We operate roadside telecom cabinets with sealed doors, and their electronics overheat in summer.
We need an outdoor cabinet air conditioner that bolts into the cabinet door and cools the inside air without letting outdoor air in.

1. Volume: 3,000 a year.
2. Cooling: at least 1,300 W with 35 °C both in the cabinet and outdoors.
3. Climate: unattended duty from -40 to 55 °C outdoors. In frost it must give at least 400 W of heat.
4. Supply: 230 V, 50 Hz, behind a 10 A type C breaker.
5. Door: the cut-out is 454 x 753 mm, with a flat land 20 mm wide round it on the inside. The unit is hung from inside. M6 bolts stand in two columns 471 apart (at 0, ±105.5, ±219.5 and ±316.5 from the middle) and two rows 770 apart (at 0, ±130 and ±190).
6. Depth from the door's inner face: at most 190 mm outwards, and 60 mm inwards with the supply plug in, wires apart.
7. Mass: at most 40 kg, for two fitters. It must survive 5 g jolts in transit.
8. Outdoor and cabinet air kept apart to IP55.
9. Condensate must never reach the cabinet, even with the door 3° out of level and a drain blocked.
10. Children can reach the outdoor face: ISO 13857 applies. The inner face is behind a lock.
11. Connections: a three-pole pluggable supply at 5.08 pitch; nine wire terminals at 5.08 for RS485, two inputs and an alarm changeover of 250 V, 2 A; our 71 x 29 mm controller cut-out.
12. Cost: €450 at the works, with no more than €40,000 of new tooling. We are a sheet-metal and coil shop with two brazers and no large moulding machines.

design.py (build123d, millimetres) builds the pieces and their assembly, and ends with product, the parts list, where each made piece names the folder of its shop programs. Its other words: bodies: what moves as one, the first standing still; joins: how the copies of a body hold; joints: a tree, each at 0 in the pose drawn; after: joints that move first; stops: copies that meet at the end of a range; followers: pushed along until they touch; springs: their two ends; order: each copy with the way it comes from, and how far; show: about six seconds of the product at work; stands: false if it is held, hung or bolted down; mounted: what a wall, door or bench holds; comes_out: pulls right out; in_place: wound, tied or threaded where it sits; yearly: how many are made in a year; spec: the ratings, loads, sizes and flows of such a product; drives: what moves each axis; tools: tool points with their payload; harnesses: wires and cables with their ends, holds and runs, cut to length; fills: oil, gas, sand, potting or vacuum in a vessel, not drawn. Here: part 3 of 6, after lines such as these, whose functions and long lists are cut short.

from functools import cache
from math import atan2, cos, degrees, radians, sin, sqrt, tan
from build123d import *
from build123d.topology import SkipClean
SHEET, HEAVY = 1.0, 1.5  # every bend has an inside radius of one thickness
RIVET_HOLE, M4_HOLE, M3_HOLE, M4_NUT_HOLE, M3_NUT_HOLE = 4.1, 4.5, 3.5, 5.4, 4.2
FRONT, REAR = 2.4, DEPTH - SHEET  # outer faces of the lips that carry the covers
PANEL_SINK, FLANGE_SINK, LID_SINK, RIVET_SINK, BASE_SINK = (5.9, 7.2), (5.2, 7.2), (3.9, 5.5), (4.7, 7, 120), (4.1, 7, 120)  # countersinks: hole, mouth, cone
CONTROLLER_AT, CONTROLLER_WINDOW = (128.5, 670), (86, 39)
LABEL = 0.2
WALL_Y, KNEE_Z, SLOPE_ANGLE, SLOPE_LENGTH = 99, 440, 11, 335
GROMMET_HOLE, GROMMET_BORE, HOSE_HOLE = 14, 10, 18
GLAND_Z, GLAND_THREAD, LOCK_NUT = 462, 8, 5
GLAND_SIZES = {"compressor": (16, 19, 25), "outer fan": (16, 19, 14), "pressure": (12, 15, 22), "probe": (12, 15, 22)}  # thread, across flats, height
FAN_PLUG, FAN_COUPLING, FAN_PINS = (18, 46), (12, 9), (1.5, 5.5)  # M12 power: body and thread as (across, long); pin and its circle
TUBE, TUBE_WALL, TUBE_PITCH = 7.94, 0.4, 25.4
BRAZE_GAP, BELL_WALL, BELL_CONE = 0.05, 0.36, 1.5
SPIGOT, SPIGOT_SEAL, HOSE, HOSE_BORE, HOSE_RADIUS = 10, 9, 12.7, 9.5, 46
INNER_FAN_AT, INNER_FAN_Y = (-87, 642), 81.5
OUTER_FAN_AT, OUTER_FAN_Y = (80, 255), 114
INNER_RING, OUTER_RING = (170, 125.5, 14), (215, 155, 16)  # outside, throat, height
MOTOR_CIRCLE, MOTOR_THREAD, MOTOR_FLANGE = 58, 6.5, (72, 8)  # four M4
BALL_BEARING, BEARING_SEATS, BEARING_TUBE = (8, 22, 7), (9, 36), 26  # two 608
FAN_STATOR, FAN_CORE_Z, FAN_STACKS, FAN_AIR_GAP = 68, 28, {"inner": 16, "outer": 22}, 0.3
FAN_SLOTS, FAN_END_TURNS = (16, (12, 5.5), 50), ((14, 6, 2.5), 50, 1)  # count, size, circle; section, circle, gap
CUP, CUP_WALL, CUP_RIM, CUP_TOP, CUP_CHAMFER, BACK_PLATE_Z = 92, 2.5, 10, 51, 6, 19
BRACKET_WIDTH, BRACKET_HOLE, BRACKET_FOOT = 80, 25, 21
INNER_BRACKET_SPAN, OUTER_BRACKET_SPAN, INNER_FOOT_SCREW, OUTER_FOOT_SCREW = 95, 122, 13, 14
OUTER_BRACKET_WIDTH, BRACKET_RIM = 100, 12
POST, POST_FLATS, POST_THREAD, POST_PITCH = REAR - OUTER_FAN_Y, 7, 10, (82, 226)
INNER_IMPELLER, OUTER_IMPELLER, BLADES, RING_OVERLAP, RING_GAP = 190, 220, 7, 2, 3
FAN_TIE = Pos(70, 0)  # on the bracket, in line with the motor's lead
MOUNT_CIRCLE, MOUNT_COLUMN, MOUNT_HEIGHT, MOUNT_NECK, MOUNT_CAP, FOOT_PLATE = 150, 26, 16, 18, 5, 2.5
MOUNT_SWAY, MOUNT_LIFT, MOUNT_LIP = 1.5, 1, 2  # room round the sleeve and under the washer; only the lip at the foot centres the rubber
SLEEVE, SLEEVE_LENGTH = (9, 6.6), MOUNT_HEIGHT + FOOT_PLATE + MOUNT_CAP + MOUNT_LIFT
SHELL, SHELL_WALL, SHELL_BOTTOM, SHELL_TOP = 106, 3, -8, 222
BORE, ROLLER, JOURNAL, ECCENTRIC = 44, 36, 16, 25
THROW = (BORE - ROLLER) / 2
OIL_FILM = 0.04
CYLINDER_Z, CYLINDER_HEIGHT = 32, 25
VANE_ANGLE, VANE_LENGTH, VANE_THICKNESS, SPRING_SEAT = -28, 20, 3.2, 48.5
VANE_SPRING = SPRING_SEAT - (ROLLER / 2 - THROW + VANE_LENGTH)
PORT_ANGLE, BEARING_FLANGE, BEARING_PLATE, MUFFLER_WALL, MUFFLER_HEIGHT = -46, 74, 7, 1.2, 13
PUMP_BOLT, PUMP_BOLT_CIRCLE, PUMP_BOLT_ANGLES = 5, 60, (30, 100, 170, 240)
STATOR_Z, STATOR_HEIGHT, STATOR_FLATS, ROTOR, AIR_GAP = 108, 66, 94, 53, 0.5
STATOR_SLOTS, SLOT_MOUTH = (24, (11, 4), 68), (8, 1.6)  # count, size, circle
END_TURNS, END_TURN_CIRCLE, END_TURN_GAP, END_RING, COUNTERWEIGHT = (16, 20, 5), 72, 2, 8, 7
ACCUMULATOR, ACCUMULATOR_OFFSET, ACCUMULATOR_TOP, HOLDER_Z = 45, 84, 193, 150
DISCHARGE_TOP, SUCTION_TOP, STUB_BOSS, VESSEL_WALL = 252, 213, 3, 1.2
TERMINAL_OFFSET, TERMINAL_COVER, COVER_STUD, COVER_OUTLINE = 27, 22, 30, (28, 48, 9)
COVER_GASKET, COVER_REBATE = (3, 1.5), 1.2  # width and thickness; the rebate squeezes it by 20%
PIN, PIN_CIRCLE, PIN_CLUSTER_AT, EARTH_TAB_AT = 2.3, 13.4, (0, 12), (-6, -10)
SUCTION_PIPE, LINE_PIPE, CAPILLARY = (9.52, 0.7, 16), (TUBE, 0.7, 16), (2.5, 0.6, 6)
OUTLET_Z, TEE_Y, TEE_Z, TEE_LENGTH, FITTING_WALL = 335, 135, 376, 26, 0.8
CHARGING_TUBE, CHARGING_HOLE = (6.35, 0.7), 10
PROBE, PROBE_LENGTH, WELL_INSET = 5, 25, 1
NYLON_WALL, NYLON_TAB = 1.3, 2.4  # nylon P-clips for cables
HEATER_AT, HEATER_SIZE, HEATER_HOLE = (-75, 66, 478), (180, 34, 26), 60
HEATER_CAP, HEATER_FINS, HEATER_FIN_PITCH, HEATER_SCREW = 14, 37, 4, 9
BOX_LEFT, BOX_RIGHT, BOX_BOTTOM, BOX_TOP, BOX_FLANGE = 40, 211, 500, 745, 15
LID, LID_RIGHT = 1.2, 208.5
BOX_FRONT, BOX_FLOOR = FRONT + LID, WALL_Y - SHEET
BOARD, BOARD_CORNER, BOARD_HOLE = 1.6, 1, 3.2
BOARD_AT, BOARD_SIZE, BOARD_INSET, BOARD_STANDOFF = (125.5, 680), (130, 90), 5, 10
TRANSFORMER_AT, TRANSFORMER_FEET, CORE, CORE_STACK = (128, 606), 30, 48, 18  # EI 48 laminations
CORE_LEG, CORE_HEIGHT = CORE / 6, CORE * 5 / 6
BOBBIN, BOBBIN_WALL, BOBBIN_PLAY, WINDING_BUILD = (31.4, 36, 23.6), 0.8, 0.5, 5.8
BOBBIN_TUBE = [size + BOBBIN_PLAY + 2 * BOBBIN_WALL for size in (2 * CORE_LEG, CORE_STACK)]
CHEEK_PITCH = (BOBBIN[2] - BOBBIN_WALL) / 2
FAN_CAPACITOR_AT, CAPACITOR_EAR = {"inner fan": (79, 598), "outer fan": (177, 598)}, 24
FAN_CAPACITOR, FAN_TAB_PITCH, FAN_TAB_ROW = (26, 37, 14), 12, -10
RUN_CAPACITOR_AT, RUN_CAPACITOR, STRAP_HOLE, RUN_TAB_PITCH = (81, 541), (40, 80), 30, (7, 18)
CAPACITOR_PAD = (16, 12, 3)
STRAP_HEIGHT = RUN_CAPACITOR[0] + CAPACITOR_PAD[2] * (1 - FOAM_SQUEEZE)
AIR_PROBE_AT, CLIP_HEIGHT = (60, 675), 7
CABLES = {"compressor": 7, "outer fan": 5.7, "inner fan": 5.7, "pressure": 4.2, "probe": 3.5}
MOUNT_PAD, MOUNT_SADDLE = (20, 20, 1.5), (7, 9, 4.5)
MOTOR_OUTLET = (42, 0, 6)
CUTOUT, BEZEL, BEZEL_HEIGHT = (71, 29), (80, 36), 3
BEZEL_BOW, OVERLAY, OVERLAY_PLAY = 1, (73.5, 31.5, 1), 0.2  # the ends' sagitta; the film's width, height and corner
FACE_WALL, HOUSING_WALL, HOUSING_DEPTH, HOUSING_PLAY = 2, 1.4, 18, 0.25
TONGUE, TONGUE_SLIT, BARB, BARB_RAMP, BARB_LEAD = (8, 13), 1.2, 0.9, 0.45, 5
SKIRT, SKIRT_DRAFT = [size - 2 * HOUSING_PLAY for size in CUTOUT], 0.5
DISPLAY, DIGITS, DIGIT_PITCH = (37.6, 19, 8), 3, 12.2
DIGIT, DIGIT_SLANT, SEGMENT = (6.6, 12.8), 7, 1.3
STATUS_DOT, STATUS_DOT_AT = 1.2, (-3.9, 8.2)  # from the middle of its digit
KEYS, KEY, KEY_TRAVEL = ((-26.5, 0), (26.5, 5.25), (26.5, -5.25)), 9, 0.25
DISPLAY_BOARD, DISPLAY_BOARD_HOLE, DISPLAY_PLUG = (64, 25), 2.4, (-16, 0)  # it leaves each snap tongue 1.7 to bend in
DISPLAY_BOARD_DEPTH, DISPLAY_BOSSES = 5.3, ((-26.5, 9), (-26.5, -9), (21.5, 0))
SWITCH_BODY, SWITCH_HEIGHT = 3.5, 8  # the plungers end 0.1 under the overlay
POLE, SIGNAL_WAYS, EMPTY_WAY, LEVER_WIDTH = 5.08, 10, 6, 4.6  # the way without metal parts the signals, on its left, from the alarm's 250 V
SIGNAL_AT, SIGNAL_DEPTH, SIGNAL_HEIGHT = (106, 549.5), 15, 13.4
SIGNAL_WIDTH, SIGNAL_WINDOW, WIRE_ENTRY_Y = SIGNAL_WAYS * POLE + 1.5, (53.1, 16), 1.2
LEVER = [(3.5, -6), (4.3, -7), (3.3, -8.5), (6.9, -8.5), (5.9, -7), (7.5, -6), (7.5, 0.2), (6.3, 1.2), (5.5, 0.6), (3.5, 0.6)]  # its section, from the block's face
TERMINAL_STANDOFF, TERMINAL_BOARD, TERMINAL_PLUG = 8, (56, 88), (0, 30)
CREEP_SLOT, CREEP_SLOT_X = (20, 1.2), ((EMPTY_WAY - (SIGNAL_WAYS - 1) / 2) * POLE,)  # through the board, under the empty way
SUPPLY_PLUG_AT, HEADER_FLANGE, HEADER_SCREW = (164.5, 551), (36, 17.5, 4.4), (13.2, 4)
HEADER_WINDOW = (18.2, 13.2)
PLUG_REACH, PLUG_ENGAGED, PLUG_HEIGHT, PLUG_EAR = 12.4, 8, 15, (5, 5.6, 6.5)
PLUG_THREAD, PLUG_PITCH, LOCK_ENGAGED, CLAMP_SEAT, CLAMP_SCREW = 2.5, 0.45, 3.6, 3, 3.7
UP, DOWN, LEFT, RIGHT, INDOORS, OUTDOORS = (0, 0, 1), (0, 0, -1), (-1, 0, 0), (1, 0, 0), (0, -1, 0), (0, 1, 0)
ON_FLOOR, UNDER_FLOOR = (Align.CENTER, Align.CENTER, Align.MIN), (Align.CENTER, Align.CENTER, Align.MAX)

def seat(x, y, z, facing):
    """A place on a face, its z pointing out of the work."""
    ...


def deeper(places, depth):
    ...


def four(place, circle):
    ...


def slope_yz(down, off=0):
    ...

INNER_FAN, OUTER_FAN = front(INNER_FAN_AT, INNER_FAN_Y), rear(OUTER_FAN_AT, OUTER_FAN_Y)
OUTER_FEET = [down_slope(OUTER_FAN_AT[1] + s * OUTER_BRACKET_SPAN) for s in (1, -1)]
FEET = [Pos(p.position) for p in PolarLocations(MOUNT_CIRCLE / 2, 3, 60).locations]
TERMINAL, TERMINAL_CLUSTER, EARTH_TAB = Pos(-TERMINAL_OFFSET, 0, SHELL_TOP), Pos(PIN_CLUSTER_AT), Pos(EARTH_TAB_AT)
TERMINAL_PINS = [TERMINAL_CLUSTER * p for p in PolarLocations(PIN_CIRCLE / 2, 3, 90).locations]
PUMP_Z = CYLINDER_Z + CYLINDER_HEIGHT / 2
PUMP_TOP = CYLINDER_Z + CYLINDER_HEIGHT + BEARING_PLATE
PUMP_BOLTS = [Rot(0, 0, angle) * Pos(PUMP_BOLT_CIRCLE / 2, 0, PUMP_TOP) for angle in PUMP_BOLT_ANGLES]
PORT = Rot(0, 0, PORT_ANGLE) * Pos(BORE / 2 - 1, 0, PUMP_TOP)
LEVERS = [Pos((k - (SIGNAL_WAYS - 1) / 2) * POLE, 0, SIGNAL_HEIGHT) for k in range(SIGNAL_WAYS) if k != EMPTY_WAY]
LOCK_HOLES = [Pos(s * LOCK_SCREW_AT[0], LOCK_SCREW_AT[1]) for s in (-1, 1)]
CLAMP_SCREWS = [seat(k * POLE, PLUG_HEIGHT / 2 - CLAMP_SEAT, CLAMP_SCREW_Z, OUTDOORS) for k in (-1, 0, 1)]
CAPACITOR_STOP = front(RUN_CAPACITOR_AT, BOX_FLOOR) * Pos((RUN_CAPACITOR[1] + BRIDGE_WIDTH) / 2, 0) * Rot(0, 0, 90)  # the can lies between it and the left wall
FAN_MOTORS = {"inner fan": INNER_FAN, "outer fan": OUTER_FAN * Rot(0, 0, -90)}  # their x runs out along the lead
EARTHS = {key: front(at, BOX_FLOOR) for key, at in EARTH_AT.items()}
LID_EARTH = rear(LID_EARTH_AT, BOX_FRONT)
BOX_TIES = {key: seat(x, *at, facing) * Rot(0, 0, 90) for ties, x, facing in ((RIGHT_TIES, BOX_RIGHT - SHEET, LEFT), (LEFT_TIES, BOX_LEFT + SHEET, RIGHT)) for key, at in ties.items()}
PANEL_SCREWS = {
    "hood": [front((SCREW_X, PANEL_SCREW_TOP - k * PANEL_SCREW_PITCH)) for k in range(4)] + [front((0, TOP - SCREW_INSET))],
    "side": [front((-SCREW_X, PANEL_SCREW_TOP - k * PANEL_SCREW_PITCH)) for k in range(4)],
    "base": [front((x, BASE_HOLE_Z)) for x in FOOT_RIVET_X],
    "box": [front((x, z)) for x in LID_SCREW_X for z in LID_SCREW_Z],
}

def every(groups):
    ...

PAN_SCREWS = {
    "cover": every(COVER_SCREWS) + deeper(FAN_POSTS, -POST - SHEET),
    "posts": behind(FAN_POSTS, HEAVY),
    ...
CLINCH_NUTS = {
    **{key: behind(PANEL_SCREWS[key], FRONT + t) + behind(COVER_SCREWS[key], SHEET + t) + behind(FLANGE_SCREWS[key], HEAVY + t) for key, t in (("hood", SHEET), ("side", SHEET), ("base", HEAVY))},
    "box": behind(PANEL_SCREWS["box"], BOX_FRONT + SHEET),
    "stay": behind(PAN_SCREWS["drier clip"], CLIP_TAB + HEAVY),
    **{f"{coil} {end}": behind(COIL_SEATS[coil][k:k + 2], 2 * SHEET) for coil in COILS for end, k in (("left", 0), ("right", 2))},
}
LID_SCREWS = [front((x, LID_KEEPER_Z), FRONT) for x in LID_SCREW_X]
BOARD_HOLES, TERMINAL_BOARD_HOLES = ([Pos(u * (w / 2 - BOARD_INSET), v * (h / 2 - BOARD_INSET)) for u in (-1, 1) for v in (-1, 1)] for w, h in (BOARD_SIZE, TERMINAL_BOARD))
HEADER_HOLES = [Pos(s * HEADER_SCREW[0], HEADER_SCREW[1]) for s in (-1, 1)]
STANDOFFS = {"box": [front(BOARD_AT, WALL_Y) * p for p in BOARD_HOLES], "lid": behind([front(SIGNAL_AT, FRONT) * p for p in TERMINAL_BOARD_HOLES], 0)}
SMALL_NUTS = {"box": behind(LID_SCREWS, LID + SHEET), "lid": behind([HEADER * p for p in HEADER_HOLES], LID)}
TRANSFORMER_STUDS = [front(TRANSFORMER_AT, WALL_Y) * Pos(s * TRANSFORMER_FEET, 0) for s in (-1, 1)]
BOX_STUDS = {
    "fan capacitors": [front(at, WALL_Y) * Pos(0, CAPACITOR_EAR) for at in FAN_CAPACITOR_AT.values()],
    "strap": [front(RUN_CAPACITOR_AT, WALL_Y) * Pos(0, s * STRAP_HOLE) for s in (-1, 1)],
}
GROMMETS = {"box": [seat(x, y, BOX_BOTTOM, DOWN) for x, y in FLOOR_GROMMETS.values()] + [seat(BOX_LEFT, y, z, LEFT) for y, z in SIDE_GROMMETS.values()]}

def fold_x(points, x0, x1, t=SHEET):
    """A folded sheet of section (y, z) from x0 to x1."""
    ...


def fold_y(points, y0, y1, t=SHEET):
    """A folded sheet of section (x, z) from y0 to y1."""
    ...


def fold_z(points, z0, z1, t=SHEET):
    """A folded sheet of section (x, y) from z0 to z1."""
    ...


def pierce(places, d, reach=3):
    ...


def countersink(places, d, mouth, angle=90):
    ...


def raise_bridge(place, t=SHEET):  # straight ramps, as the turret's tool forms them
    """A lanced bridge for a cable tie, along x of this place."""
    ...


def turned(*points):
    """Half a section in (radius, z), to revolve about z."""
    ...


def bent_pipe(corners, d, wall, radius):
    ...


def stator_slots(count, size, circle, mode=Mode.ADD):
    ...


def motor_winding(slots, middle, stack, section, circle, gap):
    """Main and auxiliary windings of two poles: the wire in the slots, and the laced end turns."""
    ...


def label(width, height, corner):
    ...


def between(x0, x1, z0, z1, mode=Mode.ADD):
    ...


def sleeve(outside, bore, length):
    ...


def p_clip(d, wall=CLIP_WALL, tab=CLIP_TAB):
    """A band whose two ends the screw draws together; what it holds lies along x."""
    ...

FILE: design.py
# ---------------------------------------------------------------- fans, each the parts of one bought unit, and heater
def make_fan_motor():
    """Flange and bearing tube; four M4 on 58."""
    (rim, flange), (_, outside, width), (rear_z, front_z) = MOTOR_FLANGE, BALL_BEARING, BEARING_SEATS
    with BuildPart() as case:
        Cylinder(rim / 2, flange, align=ON_FLOOR)
        Cylinder(BEARING_TUBE / 2, front_z + width, align=ON_FLOOR)
        Box(MOTOR_OUTLET[0], 12, CUP_RIM - 0.5, align=(Align.MIN, Align.CENTER, Align.MIN))  # the lead's outlet
        Hole(outside / 2 - 1.5)
        pierce([Pos()], outside, rear_z + width)
        pierce([Pos(0, 0, front_z + width)], outside, width)
        pierce(four(Pos(), MOTOR_CIRCLE), 4, MOTOR_THREAD)
    return case.part


def make_fan_bearing():
    """608 with two shields and seven balls."""
    bore, outside, width = BALL_BEARING
    r, big, ring = bore / 2, outside / 2, 1.9
    with BuildPart() as bearing:
        with BuildSketch(Plane.XZ):
            between(r, r + ring, 0, width)
            between(big - ring, big, 0, width)
            for z in (0.3, width - 0.6):
                between(r + ring + 0.3, big, z, z + 0.3)
        revolve()
        with Locations((0, 0, width / 2)), PolarLocations((r + big) / 2, 7):
            Sphere(2, rotation=(0, 0, 90))
    return bearing.part


def make_fan_shaft():
    """Cast into the rotor's cup; a retaining ring lies behind the rear bearing."""
    r, ring = BALL_BEARING[0] / 2 - 0.02, BEARING_SEATS[0] - 0.1
    with BuildPart() as shaft:
        with Locations((0, 0, CUP_TOP)):
            Cylinder(r, CUP_TOP - ring + 3, align=UNDER_FLOOR)
        chamfer(shaft.edges().sort_by(Axis.Z)[0], 0.5)
        with Locations((0, 0, ring)):
            Cylinder(r + 2, 0.7, align=UNDER_FLOOR)
    return shaft.part

def fan_stator(stack):
    with BuildPart() as stator:
        with BuildSketch(Plane.XY.offset(FAN_CORE_Z - stack / 2)):
            Circle(FAN_STATOR / 2)
            Circle(BEARING_TUBE / 2, mode=Mode.SUBTRACT)
            stator_slots(*FAN_SLOTS, Mode.SUBTRACT)
            with PolarLocations(FAN_STATOR / 2, FAN_SLOTS[0]):
                Rectangle(*SLOT_MOUTH, mode=Mode.SUBTRACT)
        extrude(amount=stack)
    return stator.part


def make_inner_fan_stator():
    return fan_stator(FAN_STACKS["inner"])


def make_outer_fan_stator():
    return fan_stator(FAN_STACKS["outer"])


def make_inner_fan_winding():
    return motor_winding(FAN_SLOTS, FAN_CORE_Z, FAN_STACKS["inner"], *FAN_END_TURNS)


def make_outer_fan_winding():
    return motor_winding(FAN_SLOTS, FAN_CORE_Z, FAN_STACKS["outer"], *FAN_END_TURNS)


def fan_rotor(stack):
    """The cup, die-cast round the cage's laminations; its hub bears on the front bearing's inner ring."""
    r, hub = CUP / 2, BEARING_SEATS[1] + BALL_BEARING[2] + 0.1
    with BuildPart() as rotor:
        for wall, mode in ((0, Mode.ADD), (CUP_WALL, Mode.SUBTRACT)):
            side, top = r - wall, CUP_TOP - wall
            revolve(turned((0, CUP_RIM), (side, CUP_RIM), (side, top - CUP_CHAMFER), (side - CUP_CHAMFER, top), (0, top)), mode=mode)
        with BuildSketch(Plane.XZ):
            between(FAN_STATOR / 2 + FAN_AIR_GAP, r, FAN_CORE_Z - stack / 2, FAN_CORE_Z + stack / 2)
            Polygon((0, hub), (6, hub), (12, CUP_TOP), (0, CUP_TOP), align=None)
        revolve()
        Hole(BALL_BEARING[0] / 2 - 0.02)
    return rotor.part


def make_inner_fan_rotor():
    return fan_rotor(FAN_STACKS["inner"])


def make_outer_fan_rotor():
    return fan_rotor(FAN_STACKS["outer"])


def impeller(d, eye, height):
    """Back plate with a collar on the rotor's cup, backward-curved blades and shroud; it turns clockwise, seen from the inlet."""
    r, e, cup, back, rim = d / 2, eye / 2, CUP / 2, BACK_PLATE_Z, height - 11
    with BuildPart() as wheel:
        with BuildSketch(Plane.XY.offset(back)):
            with BuildLine(mode=Mode.PRIVATE) as camber:
                ThreePointArc((e - 6, 0), Vector((e + r) / 2 - 4, 0).rotate(Axis.Z, 26), Vector(r - 2, 0).rotate(Axis.Z, 46))
            with PolarLocations(0, BLADES):
                SlotArc(camber.edge(), 2)
        extrude(amount=height - back)
        revolve(turned((0, height - 8), (e + 1, height - 4), (e + 8, rim + 3), (r, rim + 1), (r, height), (0, height)), mode=Mode.SUBTRACT)
        revolve(turned((e, height), (e, height - 5), (e + 8, rim + 2), (r, rim), (r, rim + 2), (e + 8, rim + 4), (e + 2, height - 3.5), (e + 2, height)))
        revolve(turned((cup, back - 2), (r, back - 2), (r, back), (cup + 3, back), (cup + 2, back + 10), (cup, back + 10)))
    return wheel.part


def make_inner_impeller():
    return impeller(INNER_IMPELLER, INNER_RING[1] + 2 * RING_GAP, INNER_FAN_Y - SHEET - INNER_RING[2] + RING_OVERLAP)


def make_outer_impeller():
    return impeller(OUTER_IMPELLER, OUTER_RING[1] + 2 * RING_GAP, REAR - OUTER_RING[2] + RING_OVERLAP - OUTER_FAN_Y)


def make_inner_fan_bracket():
    """Two rims keep the overhung fan from twisting its web."""
    span, foot, leg = INNER_BRACKET_SPAN, INNER_BRACKET_SPAN + BRACKET_FOOT, INNER_FAN_Y + HEAVY - WALL_Y
    half, bend = BRACKET_WIDTH / 2, 2 * HEAVY
    with BuildPart() as bracket:
        fold_y([(foot, leg), (span, leg), (span, 0), (-span, 0), (-span, leg), (-foot, leg)], bend - half, half - bend, HEAVY)
        fold_x([(half, -BRACKET_RIM), (half, 0), (-half, 0), (-half, -BRACKET_RIM)], bend - span, span - bend, HEAVY)
        pierce([INNER_FAN.inverse() * p for p in PAN_SCREWS["inner motor"] + PAN_SCREWS["inner bracket"]], M4_HOLE)
        raise_bridge(FAN_TIE, HEAVY)
    return bracket.part


def make_outer_fan_bracket():
    """Two rims keep its web from ringing at the fan's speed."""
    upper, lower = (slope_yz(d, -SHEET - HEAVY) for d in OUTER_FEET)
    ends = slope_yz(OUTER_FEET[0] - BRACKET_FOOT, -SHEET - HEAVY), slope_yz(OUTER_FEET[1] + BRACKET_FOOT, -SHEET - HEAVY)
    left, right = (OUTER_FAN_AT[0] + s * OUTER_BRACKET_WIDTH / 2 for s in (-1, 1))
    rim, bend = OUTER_FAN_Y - BRACKET_RIM, 2 * HEAVY
    with BuildPart() as bracket:
        fold_x([ends[1], lower, (OUTER_FAN_Y, lower[1]), (OUTER_FAN_Y, upper[1]), upper, ends[0]], left + bend, right - bend, HEAVY)
        fold_z([(right, rim), (right, OUTER_FAN_Y), (left, OUTER_FAN_Y), (left, rim)], lower[1] + bend, upper[1] - bend, HEAVY)
        pierce(PAN_SCREWS["outer motor"] + PAN_SCREWS["outer bracket"] + PAN_SCREWS["posts"], M4_HOLE)
        raise_bridge(FAN_MOTORS["outer fan"] * FAN_TIE, HEAVY)
    return bracket.part


def make_fan_post():
    """Four hold the outdoor cover off the bracket, so that a push can't bring the inlet ring onto the blades."""
    with BuildPart() as post:
        with BuildSketch():
            RegularPolygon(POST_FLATS / 2, 6, major_radius=False)
        extrude(amount=POST)
        pierce([Pos(), Pos(0, 0, POST)], 4, POST_THREAD)
    return post.part


def make_heater():
    """Two PTC rods with fins, between end caps; the right cap holds thermostat, thermal fuse and leads."""
    length, depth, height = HEATER_SIZE
    with BuildPart() as heater:
        with GridLocations(length - HEATER_CAP, 0, 2, 1):
            Box(HEATER_CAP, depth, height)
        with GridLocations(0, depth / 2, 1, 2):
            Box(length - 2 * HEATER_CAP, 4, height - 6)
        with GridLocations(HEATER_FIN_PITCH, 0, HEATER_FINS, 1):
            Box(0.6, depth - 2, height - 2)
        pierce([Pos(HEATER_AT).inverse() * p for p in PAN_SCREWS["heater"]], 4, 9)
    return heater.part


def make_heater_bracket():
    half, tip, back = HEATER_SIZE[0] / 2 + SHEET, -HEATER_SIZE[1] / 2, WALL_Y - HEATER_AT[1]
    with BuildPart() as bracket:
        fold_z([(half, tip), (half, back), (-half, back), (-half, tip)], -7.5, 7.5)
        pierce([Pos(HEATER_AT).inverse() * p for p in PAN_SCREWS["heater"] + PAN_SCREWS["heater bracket"]], M4_HOLE)
    return bracket.part


# ---------------------------------------------------------------- compressor: the parts of one bought, welded unit
def suction_bore(d, start):
    with Locations(seat(start, 0, PUMP_Z, RIGHT)):
        Cylinder(d / 2, SHELL / 2 + 5 - start, align=ON_FLOOR, mode=Mode.SUBTRACT)


def make_compressor_shell():
    r, stub = SHELL / 2, TUBE / 2 + BRAZE_GAP + FITTING_WALL
    with BuildPart() as shell:
        with BuildSketch():
            with PolarLocations(MOUNT_CIRCLE / 4, 3, 60):
                SlotCenterToCenter(MOUNT_CIRCLE / 2, 28)
        extrude(amount=FOOT_PLATE)
        with Locations((0, 0, SHELL_TOP - 30)):
            Cylinder(r + 1, 8)  # the weld seam of the top cap
        with Locations((0, 0, SHELL_TOP - 1)):
            Cylinder(stub + VESSEL_WALL, STUB_BOSS + 1, align=ON_FLOOR)
        for wall, mode in ((0, Mode.ADD), (SHELL_WALL, Mode.SUBTRACT)):
            with BuildSketch(Plane.XZ) as half:
                between(0, r - wall, SHELL_BOTTOM + wall, SHELL_TOP - wall)
                fillet(half.vertices().group_by(Axis.X)[-1].sort_by(Axis.Y)[0], 22 - wall)
                fillet(half.vertices().group_by(Axis.X)[-1].sort_by(Axis.Y)[-1], 7 - wall)
            revolve(mode=mode)
        with Locations(TERMINAL):
            Cylinder(2, COVER_STUD, align=ON_FLOOR)  # M4 stud for the cover
            with Locations(*TERMINAL_PINS):
                Cylinder(PIN / 2, 20)  # sealed through the cap in glass
            with Locations(EARTH_TAB):
                Box(0.8, 6.3, 10, align=ON_FLOOR)
        pierce([Pos(0, 0, DISCHARGE_TOP)], 2 * stub, 40)
        pierce(FEET, MOUNT_NECK)
        suction_bore(12, 40)
    return shell.part


def copper_stub(pipe, length):
    """The compressor's maker silver-brazes it into the steel, so that the line is joined copper to copper."""
    return sleeve(pipe + 2 * (BRAZE_GAP + FITTING_WALL), pipe + 2 * BRAZE_GAP, length)


def make_compressor_discharge_stub():
    return copper_stub(TUBE, DISCHARGE_TOP - SHELL_TOP + SHELL_WALL)


def make_compressor_suction_stub():
    return copper_stub(SUCTION_PIPE[0], SUCTION_TOP - ACCUMULATOR_TOP + STUB_BOSS)


def cover_rim():
    width, length, corner = COVER_OUTLINE
    with BuildSketch(mode=Mode.PRIVATE) as rim:
        RectangleRounded(width, length, corner)
        RectangleRounded(width - 2 * COVER_GASKET[0], length - 2 * COVER_GASKET[0], corner - COVER_GASKET[0], mode=Mode.SUBTRACT)
    return rim.sketch


def make_terminal_gasket():
    with BuildPart() as gasket:
        extrude(cover_rim(), COVER_GASKET[1])
    return gasket.part


def make_terminal_cover():
    """A moulded plug on the compressor's three glass-sealed pins and its earth tab; it holds the overload protector."""
    with BuildPart() as cover:
        with BuildSketch():
            RectangleRounded(*COVER_OUTLINE)
        extrude(amount=TERMINAL_COVER)
        fillet(cover.edges().group_by(Axis.Z)[-1], 3)
        extrude(cover_rim(), COVER_REBATE, mode=Mode.SUBTRACT)
        pierce(TERMINAL_PINS, PIN, 11)
        with Locations(EARTH_TAB):
            Box(0.8, 6.3, 11, align=ON_FLOOR, mode=Mode.SUBTRACT)
        Hole(2.25)
    return cover.part


def make_compressor_stator():
    """The stack of laminations, shrunk into the shell."""
    bore = ROTOR / 2 + AIR_GAP
    with BuildPart() as stator:
        with BuildSketch(Plane.XY.offset(STATOR_Z)):
            Circle(SHELL / 2 - SHELL_WALL)
            Rectangle(STATOR_FLATS, STATOR_FLATS, mode=Mode.INTERSECT)  # gas rises and oil falls past the four flats
            Circle(bore, mode=Mode.SUBTRACT)
            stator_slots(*STATOR_SLOTS, Mode.SUBTRACT)
            with PolarLocations(bore, STATOR_SLOTS[0]):
                Rectangle(*SLOT_MOUTH, mode=Mode.SUBTRACT)
        extrude(amount=STATOR_HEIGHT)
    return stator.part


def make_compressor_winding():
    return motor_winding(STATOR_SLOTS, STATOR_Z + STATOR_HEIGHT / 2, STATOR_HEIGHT, END_TURNS, END_TURN_CIRCLE, END_TURN_GAP)


def make_compressor_leads():
    """Common, run and start, from the end turns to a socket block on the shell's three pins."""
    foot = STATOR_Z + STATOR_HEIGHT + END_TURN_GAP + END_TURNS[1]
    block = TERMINAL * TERMINAL_CLUSTER * Pos(0, 0, -SHELL_WALL - 1)
    with BuildPart() as leads:
        with Locations(block):
            Box(18, 18, 9, align=UNDER_FLOOR)
        with Locations((0, 0, foot)), PolarLocations(END_TURN_CIRCLE / 2, 3, 150, 18):
            Cylinder(1.2, block.position.Z - foot - 5, align=ON_FLOOR)
        pierce([TERMINAL * p for p in TERMINAL_PINS], PIN, 10)
    return leads.part


def make_compressor_cylinder():
    inner = SHELL / 2 - SHELL_WALL
    with BuildPart() as cylinder:
        with BuildSketch(Plane.XY.offset(CYLINDER_Z)):
            Circle(inner)
            Rectangle(2 * inner, 56, rotation=VANE_ANGLE / 2, mode=Mode.INTERSECT)
            Circle(38)
            Circle(BORE / 2 + OIL_FILM, mode=Mode.SUBTRACT)
            Rectangle(BORE / 2 + VANE_LENGTH + 2, VANE_THICKNESS + OIL_FILM, rotation=VANE_ANGLE, align=(Align.MIN, Align.CENTER), mode=Mode.SUBTRACT)
        extrude(amount=CYLINDER_HEIGHT)
        with Locations(Rot(0, 0, VANE_ANGLE) * seat(SPRING_SEAT, 0, PUMP_Z, RIGHT)):
            Cylinder(4, 18, align=UNDER_FLOOR, mode=Mode.SUBTRACT)
        suction_bore(10, 15)
        suction_bore(12, 40)
        pierce(PUMP_BOLTS, PUMP_BOLT + 0.5, CYLINDER_HEIGHT + 10)
    return cylinder.part


def make_compressor_main_bearing():
    z, bore, rim = CYLINDER_Z + CYLINDER_HEIGHT, (JOURNAL + OIL_FILM) / 2, BEARING_FLANGE / 2
    with BuildPart() as bearing:
        revolve(turned((bore, z), (rim, z), (rim, PUMP_TOP), (14, PUMP_TOP), (11.5, STATOR_Z - 3), (bore, STATOR_Z - 3)))
        pierce([PORT], 6, BEARING_PLATE + 1)
        pierce(PUMP_BOLTS, PUMP_BOLT + 0.5, BEARING_PLATE + 1)
    return bearing.part


def make_compressor_lower_bearing():
    z, bore, rim = CYLINDER_Z, (JOURNAL + OIL_FILM) / 2, BEARING_FLANGE / 2
    with BuildPart() as bearing:
        revolve(turned((bore, z), (rim, z), (rim, z - BEARING_PLATE), (13, z - BEARING_PLATE), (12, z - 20), (bore, z - 20)))
        pierce(PUMP_BOLTS, PUMP_BOLT, PUMP_TOP)
    return bearing.part


def make_compressor_muffler():
    """A drawn cap over the reed, clamped by the pump's bolts; the gas leaves round the bearing's hub."""
    with BuildPart() as muffler:
        with BuildSketch(Plane.XY.offset(PUMP_TOP)):
            Circle(BEARING_FLANGE / 2)
        extrude(amount=MUFFLER_WALL)
        for wall, mode in ((0, Mode.ADD), (MUFFLER_WALL, Mode.SUBTRACT)):
            with BuildSketch(Plane.XY.offset(PUMP_TOP)):
                Circle(BEARING_FLANGE / 2 - 2 - wall)
                with Locations(*[(p.position.X, p.position.Y) for p in PUMP_BOLTS]):
                    Circle(PUMP_BOLT + 2 + wall, mode=Mode.SUBTRACT)
            extrude(amount=MUFFLER_HEIGHT - wall, mode=mode)
        Hole(15)
        pierce(PUMP_BOLTS, PUMP_BOLT + 0.5)
    return muffler.part


def make_compressor_bolt():
    with BuildPart() as bolt:
        with BuildSketch():
            RegularPolygon(4, 6, major_radius=False)
        extrude(amount=3.5)
        Cylinder(PUMP_BOLT / 2, 40, align=UNDER_FLOOR)
    return bolt.part


def make_compressor_reed():
    """The discharge reed under its retainer."""
    with BuildPart() as reed:
        with BuildSketch():
            with Locations((0, -9)):
                SlotCenterToCenter(18, 9, rotation=90)
        extrude(amount=0.3)
        with BuildSketch(Plane.YZ):
            Polygon((-20, 0.3), (-13, 0.3), (3, 2.3), (3, 4.3), (-13, 2.3), (-20, 2.3), align=None)
        extrude(amount=3.5, both=True)
    return reed.part


def make_compressor_shaft():
    """Hollow, so that sump oil climbs to the bearings."""
    with BuildPart() as shaft:
        with Locations((0, 0, 6)):
            Cylinder(JOURNAL / 2, STATOR_Z + STATOR_HEIGHT - 6, align=ON_FLOOR)
        with Locations((-THROW, 0, PUMP_Z)):
            Cylinder(ECCENTRIC / 2, CYLINDER_HEIGHT - OIL_FILM)
        Hole(4, STATOR_Z)
        revolve(turned((2, 0), (3, 0), (5, 6), (4, 6)))  # the pick-up
        pierce([seat(0, 0, z, OUTDOORS) for z in (CYLINDER_Z - 3, PUMP_Z, CYLINDER_Z + CYLINDER_HEIGHT + 3)], 2.5, ECCENTRIC)
    return shaft.part


def make_compressor_rotor():
    """Squirrel cage; a weight on each end ring balances eccentric and roller."""
    r, ring, top = ROTOR / 2, 17, STATOR_Z + STATOR_HEIGHT
    with BuildPart() as rotor:
        revolve(turned((JOURNAL / 2, STATOR_Z), (ring, STATOR_Z), (ring, STATOR_Z - END_RING), (r - 1, STATOR_Z - END_RING), (r, STATOR_Z),
                       (r, top), (r - 1, top + END_RING), (ring, top + END_RING), (ring, top), (JOURNAL / 2, top)))
        for z, side, height in ((STATOR_Z - END_RING, Align.MIN, -COUNTERWEIGHT), (top + END_RING, Align.MAX, COUNTERWEIGHT / 2)):
            with BuildSketch(Plane.XY.offset(z)):
                Circle(r - 1)
                Circle(ring, mode=Mode.SUBTRACT)
                Rectangle(r, ROTOR, align=(side, Align.CENTER), mode=Mode.INTERSECT)
            extrude(amount=height)
    return rotor.part


def make_compressor_roller():
    with BuildPart() as roller:
        Cylinder(ROLLER / 2, CYLINDER_HEIGHT - OIL_FILM)
        Hole((ECCENTRIC + OIL_FILM) / 2)
    return roller.part


def make_compressor_vane():
    with BuildPart() as vane:
        Box(VANE_LENGTH, VANE_THICKNESS, CYLINDER_HEIGHT - OIL_FILM, align=(Align.MIN, Align.CENTER, Align.CENTER))
        fillet(vane.edges().filter_by(Axis.Z).group_by(Axis.X)[0], 1.5)
    return vane.part


def make_compressor_vane_spring():
    """Wire 0.6, seven coils, 20 long when free: it presses with 3 to 8 N. Drawn as its envelope"""
    return sleeve(7.5, 6.3, VANE_SPRING)


def make_compressor_accumulator():
    r, x, top, low, socket = ACCUMULATOR / 2, ACCUMULATOR_OFFSET, ACCUMULATOR_TOP, PUMP_Z + 24, SUCTION_PIPE[0] / 2 + BRAZE_GAP + FITTING_WALL
    with BuildPart() as vessel:
        with Locations((SHELL / 2, 0, HOLDER_Z)):
            Box(x - SHELL / 2, 16, 14, align=(Align.MIN, Align.CENTER, Align.CENTER))  # holder
        with Locations((x, 0, HOLDER_Z)):
            Cylinder(r + 1, 12)  # strap
        axis = Axis((x, 0, 0), UP)
        revolve(Pos(x, 0) * turned((0, low), (7, low), (r, low + 14), (r, top - 16), (socket + VESSEL_WALL, top - 2), (socket + VESSEL_WALL, top), (0, top)), axis)
        revolve(Pos(x, 0) * turned((0, low), (5.5, low), (5.5, low + 2), (r - VESSEL_WALL, low + 15), (r - VESSEL_WALL, top - 17), (socket, top - STUB_BOSS), (socket, top), (0, top)), axis, mode=Mode.SUBTRACT)
        add(bent_pipe([(40, 0, PUMP_Z), (x, 0, PUMP_Z), (x, 0, top - 33)], 12, 1, 18))  # the standpipe holds liquid back
        pierce([seat(x + 6, 0, low + 10, RIGHT)], 1.2, 2)  # and bleeds its oil to the pump
        with BuildSketch(Plane.XY.offset(top - 24)):  # a baffle keeps drops from falling straight in
            with Locations((x, 0)):
                Circle(r - 0.6)
                with PolarLocations(r - 7, 6):
                    Circle(3, mode=Mode.SUBTRACT)
        extrude(amount=0.8)
    return vessel.part


def make_compressor_mount():
    """The compressor floats on three of these at under 20 Hz; sleeve and washer only catch it at a start, a stop or a jolt."""
    r, neck, lip, bore = MOUNT_COLUMN / 2, MOUNT_NECK / 2, SLEEVE[0] / 2 + 0.1, SLEEVE[0] / 2 + MOUNT_SWAY
    waist, cap = MOUNT_HEIGHT / 2, MOUNT_HEIGHT + FOOT_PLATE
    with BuildPart() as mount:
        revolve(turned((lip, 0), (r - 1, 0), (r, waist - 3), (r - 2, waist), (r, waist + 3), (r, MOUNT_HEIGHT), (neck, MOUNT_HEIGHT), (neck, cap), (neck + 2, cap),
                       (neck, cap + MOUNT_CAP), (bore, cap + MOUNT_CAP), (bore, MOUNT_LIP + 1), (lip, MOUNT_LIP)))
    return mount.part


def make_mount_sleeve():
    return sleeve(*SLEEVE, SLEEVE_LENGTH)


# ---------------------------------------------------------------- electrics
def make_electrical_box():
    bend = 2 * SHEET
    with BuildPart() as box:
        fold_z([(BOX_RIGHT - BOX_FLANGE, BOX_FRONT), (BOX_RIGHT, BOX_FRONT), (BOX_RIGHT, WALL_Y), (BOX_LEFT, WALL_Y), (BOX_LEFT, BOX_FRONT), (BOX_LEFT + BOX_FLANGE, BOX_FRONT)], BOX_BOTTOM + bend, BOX_TOP - bend)
        fold_x([(BOX_FRONT, BOX_BOTTOM), (WALL_Y, BOX_BOTTOM), (WALL_Y, BOX_TOP), (BOX_FRONT, BOX_TOP)], BOX_LEFT + bend, BOX_RIGHT - bend)
        pierce(CLINCH_NUTS["box"], M4_NUT_HOLE)
        pierce(SMALL_NUTS["box"] + STANDOFFS["box"], M3_NUT_HOLE)
        pierce([*every(BOX_STUDS), *EARTHS.values()], 4)
        pierce(TRANSFORMER_STUDS, 3)
        pierce(PAN_SCREWS["box"], M4_HOLE)
        pierce(PAN_SCREWS["condenser"][-1:], 10)
        pierce(GROMMETS["box"], GROMMET_HOLE)
        for place in [CAPACITOR_STOP, *BOX_TIES.values()]:
            raise_bridge(place)
    return box.part


def make_box_lid():
    with BuildPart() as lid:
        with BuildSketch(Plane.XZ.offset(-FRONT)):
            between(BOX_LEFT, LID_RIGHT, BOX_BOTTOM, BOX_TOP)
            for at, size in ((CONTROLLER_AT, CUTOUT), (SIGNAL_AT, SIGNAL_WINDOW), (SUPPLY_PLUG_AT, HEADER_WINDOW)):
                with Locations(at):
                    Rectangle(*size, mode=Mode.SUBTRACT)
        extrude(amount=-LID)
        pierce(PANEL_SCREWS["box"], M4_HOLE, 5)
        pierce(SMALL_NUTS["lid"] + STANDOFFS["lid"], M3_NUT_HOLE)
        pierce([LID_EARTH], 4)
        countersink(LID_SCREWS, *LID_SINK)
    return lid.part


def housing_hollow():
    with BuildPart(mode=Mode.PRIVATE) as hollow:
        with BuildSketch(Plane.XY.offset(-HOUSING_DEPTH)):
            RectangleRounded(*(size - 2 * HOUSING_WALL for size in SKIRT), 1)
        extrude(amount=HOUSING_DEPTH + BEZEL_HEIGHT - FACE_WALL, taper=SKIRT_DRAFT)
        fillet(hollow.edges().group_by(Axis.Z)[-1], 0.6)
    return hollow.part


def bezel_groove():  # cores the bezel out from behind, clear of the barbs
    with BuildPart(mode=Mode.PRIVATE) as groove:
        with BuildSketch():
            add(bezel_outline(HOUSING_WALL))
            RectangleRounded(*SKIRT, 2, mode=Mode.SUBTRACT)
            Rectangle(SKIRT[0] + 2 * BARB + 0.2, TONGUE[0] + 2 * TONGUE_SLIT + 2, mode=Mode.SUBTRACT)
        extrude(amount=BEZEL_HEIGHT - FACE_WALL + 0.2)
        fillet(groove.edges().group_by(Axis.Z)[-1], 0.5)
    return groove.part


def bezel_outline(inset=0):
    x, y = BEZEL[0] / 2 - inset, BEZEL[1] / 2 - inset
    with BuildSketch(mode=Mode.PRIVATE) as outline:
        with BuildLine():
            for s in (1, -1):
                ThreePointArc((s * (x - BEZEL_BOW), -s * y), (s * x, 0), (s * (x - BEZEL_BOW), s * y))
                Line((s * (x - BEZEL_BOW), s * y), (s * (BEZEL_BOW - x), s * y))
        make_face()
        fillet(outline.vertices(), 3 - inset)
    return outline.sketch


def make_controller_housing():
    """Bezel and skirt; a barbed tongue at each end snaps behind the 71 x 29 cut-out, and its ramp takes up the coat."""
    wide, ceiling = SKIRT[0], BEZEL_HEIGHT - FACE_WALL
    with BuildPart() as housing:
        extrude(bezel_outline(), BEZEL_HEIGHT, taper=3)
        chamfer(housing.edges().group_by(Axis.Z)[-1], 0.6)
        with BuildSketch(Plane.XY.offset(BEZEL_HEIGHT)):
            RectangleRounded(*OVERLAY)
            offset(amount=OVERLAY_PLAY)
        extrude(amount=-LABEL, mode=Mode.SUBTRACT)
        with BuildSketch():
            RectangleRounded(*SKIRT, 2)
        extrude(amount=-HOUSING_DEPTH, taper=SKIRT_DRAFT)
        with BuildSketch(Plane.XZ):
            with Locations((wide / 2, -LID)):
                Polygon((-1, -BARB_LEAD), (-0.2, -BARB_LEAD), (BARB, -2 * BARB_RAMP), (BARB, -BARB_RAMP), (0, 0), (-1, 0), align=None)
            mirror(about=Plane.YZ)
        extrude(amount=TONGUE[0] / 2, both=True)
        add([housing_hollow(), bezel_groove()], mode=Mode.SUBTRACT)
        with BuildSketch(Plane.YZ) as slits:
            between(-TONGUE[0] / 2 - TONGUE_SLIT, TONGUE[0] / 2 + TONGUE_SLIT, -LID - TONGUE[1], 0)
            between(-TONGUE[0] / 2, TONGUE[0] / 2, -LID - TONGUE[1], -LID, Mode.SUBTRACT)
            fillet([v for row in (0, -1) for v in slits.vertices().group_by(Axis.Y)[row]], 0.5)
        extrude(amount=wide, both=True, mode=Mode.SUBTRACT)
        with BuildSketch(Plane.XY.offset(ceiling)):
            with Locations(*DISPLAY_BOSSES):
                Circle(2.25)
        extrude(amount=-ceiling - DISPLAY_BOARD_DEPTH, taper=0.5)
        fillet([e for e in housing.edges().filter_by(GeomType.CIRCLE) if e.is_closed and abs(e.arc_center.Z - ceiling) < 0.01], 0.4)
        pierce([Pos(*at, -DISPLAY_BOARD_DEPTH) for at in DISPLAY_BOSSES], 1.7, 6)
        pierce([Pos(*at, BEZEL_HEIGHT) for at in KEYS], KEY, FACE_WALL)
        with BuildSketch(Plane.XY.offset(ceiling)):
            RectangleRounded(DISPLAY[0] + 0.4, DISPLAY[1] + 0.4, 0.5)
        extrude(amount=FACE_WALL, mode=Mode.SUBTRACT)
    return housing.part


def make_overlay():
    """One film seals the controller's face: the digits show through it, and a finger bows it onto each switch."""
    return label(*OVERLAY)


def make_key_switch():
    with BuildPart() as switch:
        Box(6, 6, SWITCH_BODY, align=ON_FLOOR)
        Box(7.4, 1.4, 0.3, align=ON_FLOOR)  # solder tags
        pierce([Pos(0, 0, SWITCH_BODY)], 3.6, 1.5 + KEY_TRAVEL)
    return switch.part


def make_switch_plunger():
    with BuildPart() as plunger:
        Cylinder(1.75, SWITCH_HEIGHT - SWITCH_BODY + 1.5, align=UNDER_FLOOR)
    return plunger.part


def make_display():
    """Digits of seven segments, 0.56 inch; the dots above them light for cooling, heating and the fan."""
    width, height, lean = DIGIT[0] / 2, DIGIT[1] / 2, tan(radians(DIGIT_SLANT))
    with BuildPart() as display:
        Box(*DISPLAY, align=ON_FLOOR)
        with BuildSketch(Plane.XY.offset(DISPLAY[2])):
            with GridLocations(DIGIT_PITCH, 0, DIGITS, 1):
                with Locations(STATUS_DOT_AT):
                    Circle(STATUS_DOT / 2)
                with Locations(*[(v * height * lean, v * height) for v in (-1, 0, 1)]):
                    SlotOverall(5, SEGMENT)
                with Locations(*[(u * width + v * height / 2 * lean, v * height / 2) for u in (-1, 1) for v in (-1, 1)]):
                    SlotOverall(5.4, SEGMENT, rotation=90 - DIGIT_SLANT)
        extrude(amount=-0.4, mode=Mode.SUBTRACT)
    return display.part


def bare_board(size, holes, d):
    with BuildPart() as board:
        with BuildSketch():
            RectangleRounded(*size, BOARD_CORNER)
            with Locations(*holes):
                Circle(d / 2, mode=Mode.SUBTRACT)
        extrude(amount=BOARD)
    return board.part


def make_display_board():
    return bare_board(DISPLAY_BOARD, DISPLAY_BOSSES, DISPLAY_BOARD_HOLE)


def make_control_board():
    return bare_board(BOARD_SIZE, BOARD_HOLES, BOARD_HOLE)

def make_terminal_board():
    with BuildPart() as board:
        add(bare_board(TERMINAL_BOARD, TERMINAL_BOARD_HOLES, BOARD_HOLE))
        with BuildSketch():
            with Locations(*[(x, 0) for x in CREEP_SLOT_X]):
                SlotOverall(*CREEP_SLOT, rotation=90)
        extrude(amount=BOARD, mode=Mode.SUBTRACT)
    return board.part


def lever_section(place):
    with BuildSketch(Plane(place * seat(0, 0, 0, RIGHT))) as section:
        Polygon(*LEVER, align=None)
    return section.sketch


def make_signal_terminal():
    """Nine spring clamps in ten ways at 5.08; the wires go in under the levers."""
    with BuildPart() as block:
        Box(SIGNAL_WIDTH, SIGNAL_DEPTH, SIGNAL_HEIGHT, align=ON_FLOOR)
        chamfer(block.edges().filter_by(Axis.X).group_by(Axis.Z)[-1].sort_by(Axis.Y)[0], 1.5)
        extrude([lever_section(p).face() for p in LEVERS], LEVER_WIDTH / 2, both=True, mode=Mode.SUBTRACT)
        with Locations((0, WIRE_ENTRY_Y, SIGNAL_HEIGHT)):
            with Locations(*[(p.position.X, 0) for p in LEVERS]):
                Hole(1.6, 9)
            with GridLocations(POLE, 0, SIGNAL_WAYS - 1, 1):
                Box(POLE - LEVER_WIDTH, 20, 0.6, mode=Mode.SUBTRACT)
    return block.part


def make_terminal_lever():
    with BuildPart() as lever:
        extrude(lever_section(Pos()), LEVER_WIDTH / 2, both=True)
    return lever.part


def make_supply_header():
    """Through-panel header, three poles at 5.08, with 2.8 tabs behind."""
    with BuildPart() as header:
        with BuildSketch():
            RectangleRounded(*HEADER_FLANGE[:2], 1.5)
        extrude(amount=HEADER_FLANGE[2])
        Box(17.6, 12.6, 9, align=UNDER_FLOOR)
        with Locations((0, 0, HEADER_FLANGE[2])):
            Box(3 * POLE + 0.2, 8.2, PLUG_ENGAGED, align=UNDER_FLOOR, mode=Mode.SUBTRACT)
            with Locations(*HEADER_HOLES):
                CounterBoreHole(1.6, 3, HEADER_FLANGE[2] - 2)
            with Locations(*LOCK_HOLES):
                Hole(PLUG_THREAD / 2)
        with GridLocations(POLE, 0, 3, 1):
            Box(1, 1, 8)
            with Locations((0, 0, -9)):
                Box(0.8, 2.8, 6, align=UNDER_FLOOR)
    return header.part


def make_supply_plug():
    """Live, neutral and earth: screw clamps on top, wire entries in front, and an ear at each side for a locking screw."""
    reach = PLUG_REACH - HEADER_FLANGE[2]
    with BuildPart() as plug:
        Box(3 * POLE + 1, PLUG_HEIGHT, reach, align=ON_FLOOR)
        chamfer(plug.edges().filter_by(Axis.X).group_by(Axis.Z)[-1].sort_by(Axis.Y)[-1], 1.5)
        Box(3 * POLE, 8, PLUG_ENGAGED - 0.3, align=UNDER_FLOOR)
        with Locations(*LOCK_HOLES):
            Box(*PLUG_EAR, align=ON_FLOOR)
            Hole(PLUG_THREAD / 2 + 0.1)
        with GridLocations(POLE, 0, 3, 1):
            Box(1.06, 1.06, PLUG_ENGAGED, align=UNDER_FLOOR, mode=Mode.SUBTRACT)
            with Locations((0, -2, reach)):
                Box(3.4, 5.5, 6, align=UNDER_FLOOR, mode=Mode.SUBTRACT)
        with Locations(*deeper(CLAMP_SCREWS, -CLAMP_SEAT)):
            CounterBoreHole(PLUG_THREAD / 2, 1.9, CLAMP_SEAT, PLUG_HEIGHT / 2)
    return plug.part


def slotted_screw(d, length, head, height):
    with BuildPart() as screw:
        Cylinder(head / 2, height, align=ON_FLOOR)
        chamfer(screw.edges().sort_by(Axis.Z)[-1], 0.2)
        Cylinder(d / 2, length, align=UNDER_FLOOR)
        with Locations((0, 0, height)):
            Box(head, 0.7, height / 2, align=UNDER_FLOOR, mode=Mode.SUBTRACT)
    return screw.part


def make_lock_screw():
    return slotted_screw(PLUG_THREAD, PLUG_EAR[2] + LOCK_ENGAGED, 3.8, 1.5)


def make_clamp_screw():
    return slotted_screw(PLUG_THREAD, CLAMP_SCREW, 3.6, 2)


def make_transformer_frame():
    side, foot = CORE / 2, TRANSFORMER_FEET + 4.5
    with BuildPart() as frame:
        fold_y([(-foot, 0), (-side, 0), (-side, CORE_HEIGHT), (side, CORE_HEIGHT), (side, 0), (foot, 0)], -CORE_STACK / 2, CORE_STACK / 2)
        pierce([Pos(s * TRANSFORMER_FEET, 0) for s in (-1, 1)], M3_HOLE)
    return frame.part


def make_transformer_core():
    with BuildPart() as core:
        with BuildSketch(Plane.XZ):
            RectangleRounded(CORE, CORE_HEIGHT, SHEET)
            with GridLocations(3 * CORE_LEG, 0, 2, 1):
                Rectangle(CORE_LEG, CORE / 2, mode=Mode.SUBTRACT)
        extrude(amount=CORE_STACK / 2, both=True)
    return core.part


def make_transformer_bobbin():  # a middle cheek parts mains from low voltage
    with BuildPart() as bobbin:
        Box(*BOBBIN_TUBE, BOBBIN[2])
        with BuildSketch(*[Plane.XY.offset(k * CHEEK_PITCH) for k in (-1, 0, 1)]):
            RectangleRounded(*BOBBIN[:2], 2)
        extrude(amount=BOBBIN_WALL / 2, both=True)
        Box(*(size - 2 * BOBBIN_WALL for size in BOBBIN_TUBE), BOBBIN[2], mode=Mode.SUBTRACT)
    return bobbin.part


def make_transformer_winding():  # at 1.25 T: 3,000 turns of 0.09 for 230 V, 220 of 0.4 for 14 V under load
    with BuildPart() as winding:
        with BuildSketch():
            RectangleRounded(*(size + 2 * WINDING_BUILD for size in BOBBIN_TUBE), WINDING_BUILD)
            Rectangle(*BOBBIN_TUBE, mode=Mode.SUBTRACT)
        extrude(amount=(CHEEK_PITCH - BOBBIN_WALL) / 2, both=True)
    return winding.part


def make_fan_capacitor():
    with BuildPart() as capacitor:
        Box(*FAN_CAPACITOR, align=ON_FLOOR)
        fillet(capacitor.edges().filter_by(Axis.Z), 2)
        with Locations((0, CAPACITOR_EAR - 1)):
            Box(10, 12, SHEET, align=ON_FLOOR)
        with Locations(*[(s * FAN_TAB_PITCH / 2, FAN_TAB_ROW, FAN_CAPACITOR[2]) for s in (-1, 1)]):
            Box(4.8, 0.5, 7, align=ON_FLOOR)
        pierce([Pos(0, CAPACITOR_EAR)], M4_HOLE)
    return capacitor.part


def make_run_capacitor():
    d, length = RUN_CAPACITOR
    with BuildPart() as capacitor:
        Cylinder(d / 2, length)
        fillet(capacitor.edges().filter_by(GeomType.CIRCLE), 2)
        with Locations((0, 0, length / 2)):
            with GridLocations(*RUN_TAB_PITCH, 1, 2):
                Cylinder(7, 2, align=ON_FLOOR)
            with GridLocations(*RUN_TAB_PITCH, 2, 2):
                Box(0.8, 6.3, 10, align=ON_FLOOR)
    return capacitor.part


def make_capacitor_strap():
    r, foot = RUN_CAPACITOR[0] / 2, STRAP_HOLE + 7
    side, shoulder = r + 0.5, r * tan(radians(22.5))
    eave = STRAP_HEIGHT - side + shoulder
    with BuildPart() as strap:
        fold_x([(-foot, 0), (-side, 0), (-side, eave), (-shoulder, STRAP_HEIGHT), (shoulder, STRAP_HEIGHT), (side, eave), (side, 0), (foot, 0)], -9, 9)
        pierce([Pos(0, s * STRAP_HOLE) for s in (-1, 1)], M4_HOLE)
    return strap.part


def make_capacitor_pad():  # the strap presses the can down through it
    with BuildPart() as pad:
        Box(*CAPACITOR_PAD, align=UNDER_FLOOR)
    return pad.part


def make_probe():
    with BuildPart() as probe:
        Cylinder(PROBE / 2, PROBE_LENGTH, align=ON_FLOOR)
        fillet(probe.edges().sort_by(Axis.Z)[0], 1.5)
    return probe.part


def make_probe_clip():
    with BuildPart() as clip:
        Box(18, 12, 1.5, align=ON_FLOOR)
        Box(PROBE + 2.4, 10, 9, align=ON_FLOOR)
        pierce([seat(0, 0, CLIP_HEIGHT, OUTDOORS)], PROBE, 6)
    return clip.part


def grommet(hole, d, t=SHEET):
    bore, groove, lip = d / 2, hole / 2, hole / 2 + 2
    with BuildPart() as ring:
        revolve(turned((bore, 2), (lip - 1, 2), (lip, 0), (groove, 0), (groove, -t), (groove + 0.9, -t), (groove - 0.5, -t - 3), (bore, -t - 3)))
    return ring.part


def make_grommet():
    return grommet(GROMMET_HOLE, GROMMET_BORE)


def make_pipe_grommet():
    return grommet(GROMMET_HOLE, TUBE)


def make_charging_grommet():
    return grommet(CHARGING_HOLE, CHARGING_TUBE[0], HEAVY)


def make_drain_grommet():
    return grommet(GROMMET_HOLE, SPIGOT_SEAL)


def make_hose_grommet():
    return grommet(HOSE_HOLE, HOSE, HEAVY)


def gland(lead):
    """Metric cable gland, drawn tightened on its lead."""
    thread, flats, height = GLAND_SIZES[lead]
    seal = CABLES[lead] / 2
    with BuildPart() as body:
        with BuildSketch():
            RegularPolygon(flats / 2, 6, major_radius=False)
        extrude(amount=3.5)
        with BuildSketch(Plane.XY.offset(5.5)):
            RegularPolygon(flats / 2, 6, major_radius=False)
        extrude(amount=height - 12)
        revolve(turned((0, -GLAND_THREAD), (thread / 2, -GLAND_THREAD), (thread / 2, height - 7), (flats / 2, height - 7), (flats / 2 - 0.5, height - 3), (seal + 2, height), (0, height)))
        Hole(seal)
        pierce([Pos(0, 0, -GLAND_THREAD)], 2 * seal + 2, GLAND_THREAD + 5)
    return body.part


def make_gland_m16():
    return gland("compressor")


def make_probe_gland_m12():
    return gland("probe")


def make_narrow_gland_m12():
    return gland("pressure")


def gland_nut(lead):
    thread, flats, _ = GLAND_SIZES[lead]
    with BuildPart() as nut:
        with BuildSketch():
            RegularPolygon((flats + 3) / 2, 6, major_radius=False)
        extrude(amount=LOCK_NUT)
        Hole(thread / 2)
    return nut.part


def make_gland_nut_m16():
    return gland_nut("compressor")


def make_gland_nut_m12():
    return gland_nut("pressure")


def make_fan_socket():
    """Sealed in the partition: the outer fan unplugs on the outdoor side."""
    thread, flats, height = GLAND_SIZES["outer fan"]
    coupling, depth = FAN_COUPLING
    with BuildPart() as socket:
        with BuildSketch():
            RegularPolygon(flats / 2, 6, major_radius=False)
        extrude(amount=3.5)
        Cylinder(thread / 2, GLAND_THREAD, align=UNDER_FLOOR)
        Cylinder(coupling / 2 + 1.5, height, align=ON_FLOOR)
        with BuildSketch(Plane.XY.offset(height)):
            Circle(coupling / 2)
            Circle(coupling / 2 - 1.6, mode=Mode.SUBTRACT)
        extrude(amount=-depth - 0.5, mode=Mode.SUBTRACT)
        pierce(four(Pos(0, 0, height), FAN_PINS[1]), FAN_PINS[0], depth)
    return socket.part


def make_fan_plug():  # moulded on the fan's lead; its coupling nut turns
    (d, length), (coupling, depth), tail = FAN_PLUG, FAN_COUPLING, CABLES["outer fan"] / 2 + 1.5
    with BuildPart() as body:
        revolve(turned((0, 0), (d / 2, 0), (d / 2, 10), (d / 2 - 2, 10), (d / 2 - 2, 11), (d / 2 - 1, 11), (d / 2 - 1, length - 14), (tail, length), (0, length)))
        with BuildSketch():
            Circle(coupling / 2)
            Circle(coupling / 2 - 1.5, mode=Mode.SUBTRACT)
        extrude(amount=-depth)
        with Locations(*four(Pos(), FAN_PINS[1])):
            Cylinder(FAN_PINS[0] / 2, depth - 2, align=UNDER_FLOOR)
    return body.part


def make_compressor_lead_clip():
    return p_clip(CABLES["compressor"], NYLON_WALL, NYLON_TAB)


def make_outer_fan_lead_clip():
    return p_clip(CABLES["outer fan"], NYLON_WALL, NYLON_TAB)


def make_tie_mount():  # the lead lies along x, and the tie passes under the saddle
    with BuildPart() as mount:
        Box(*MOUNT_PAD, align=ON_FLOOR)
        fillet(mount.edges().filter_by(Axis.Z), 2)
        Box(*MOUNT_SADDLE, align=ON_FLOOR)
        with Locations((0, 0, MOUNT_PAD[2])):
            Box(4, MOUNT_SADDLE[1], 1.8, align=ON_FLOOR, mode=Mode.SUBTRACT)
    return mount.part
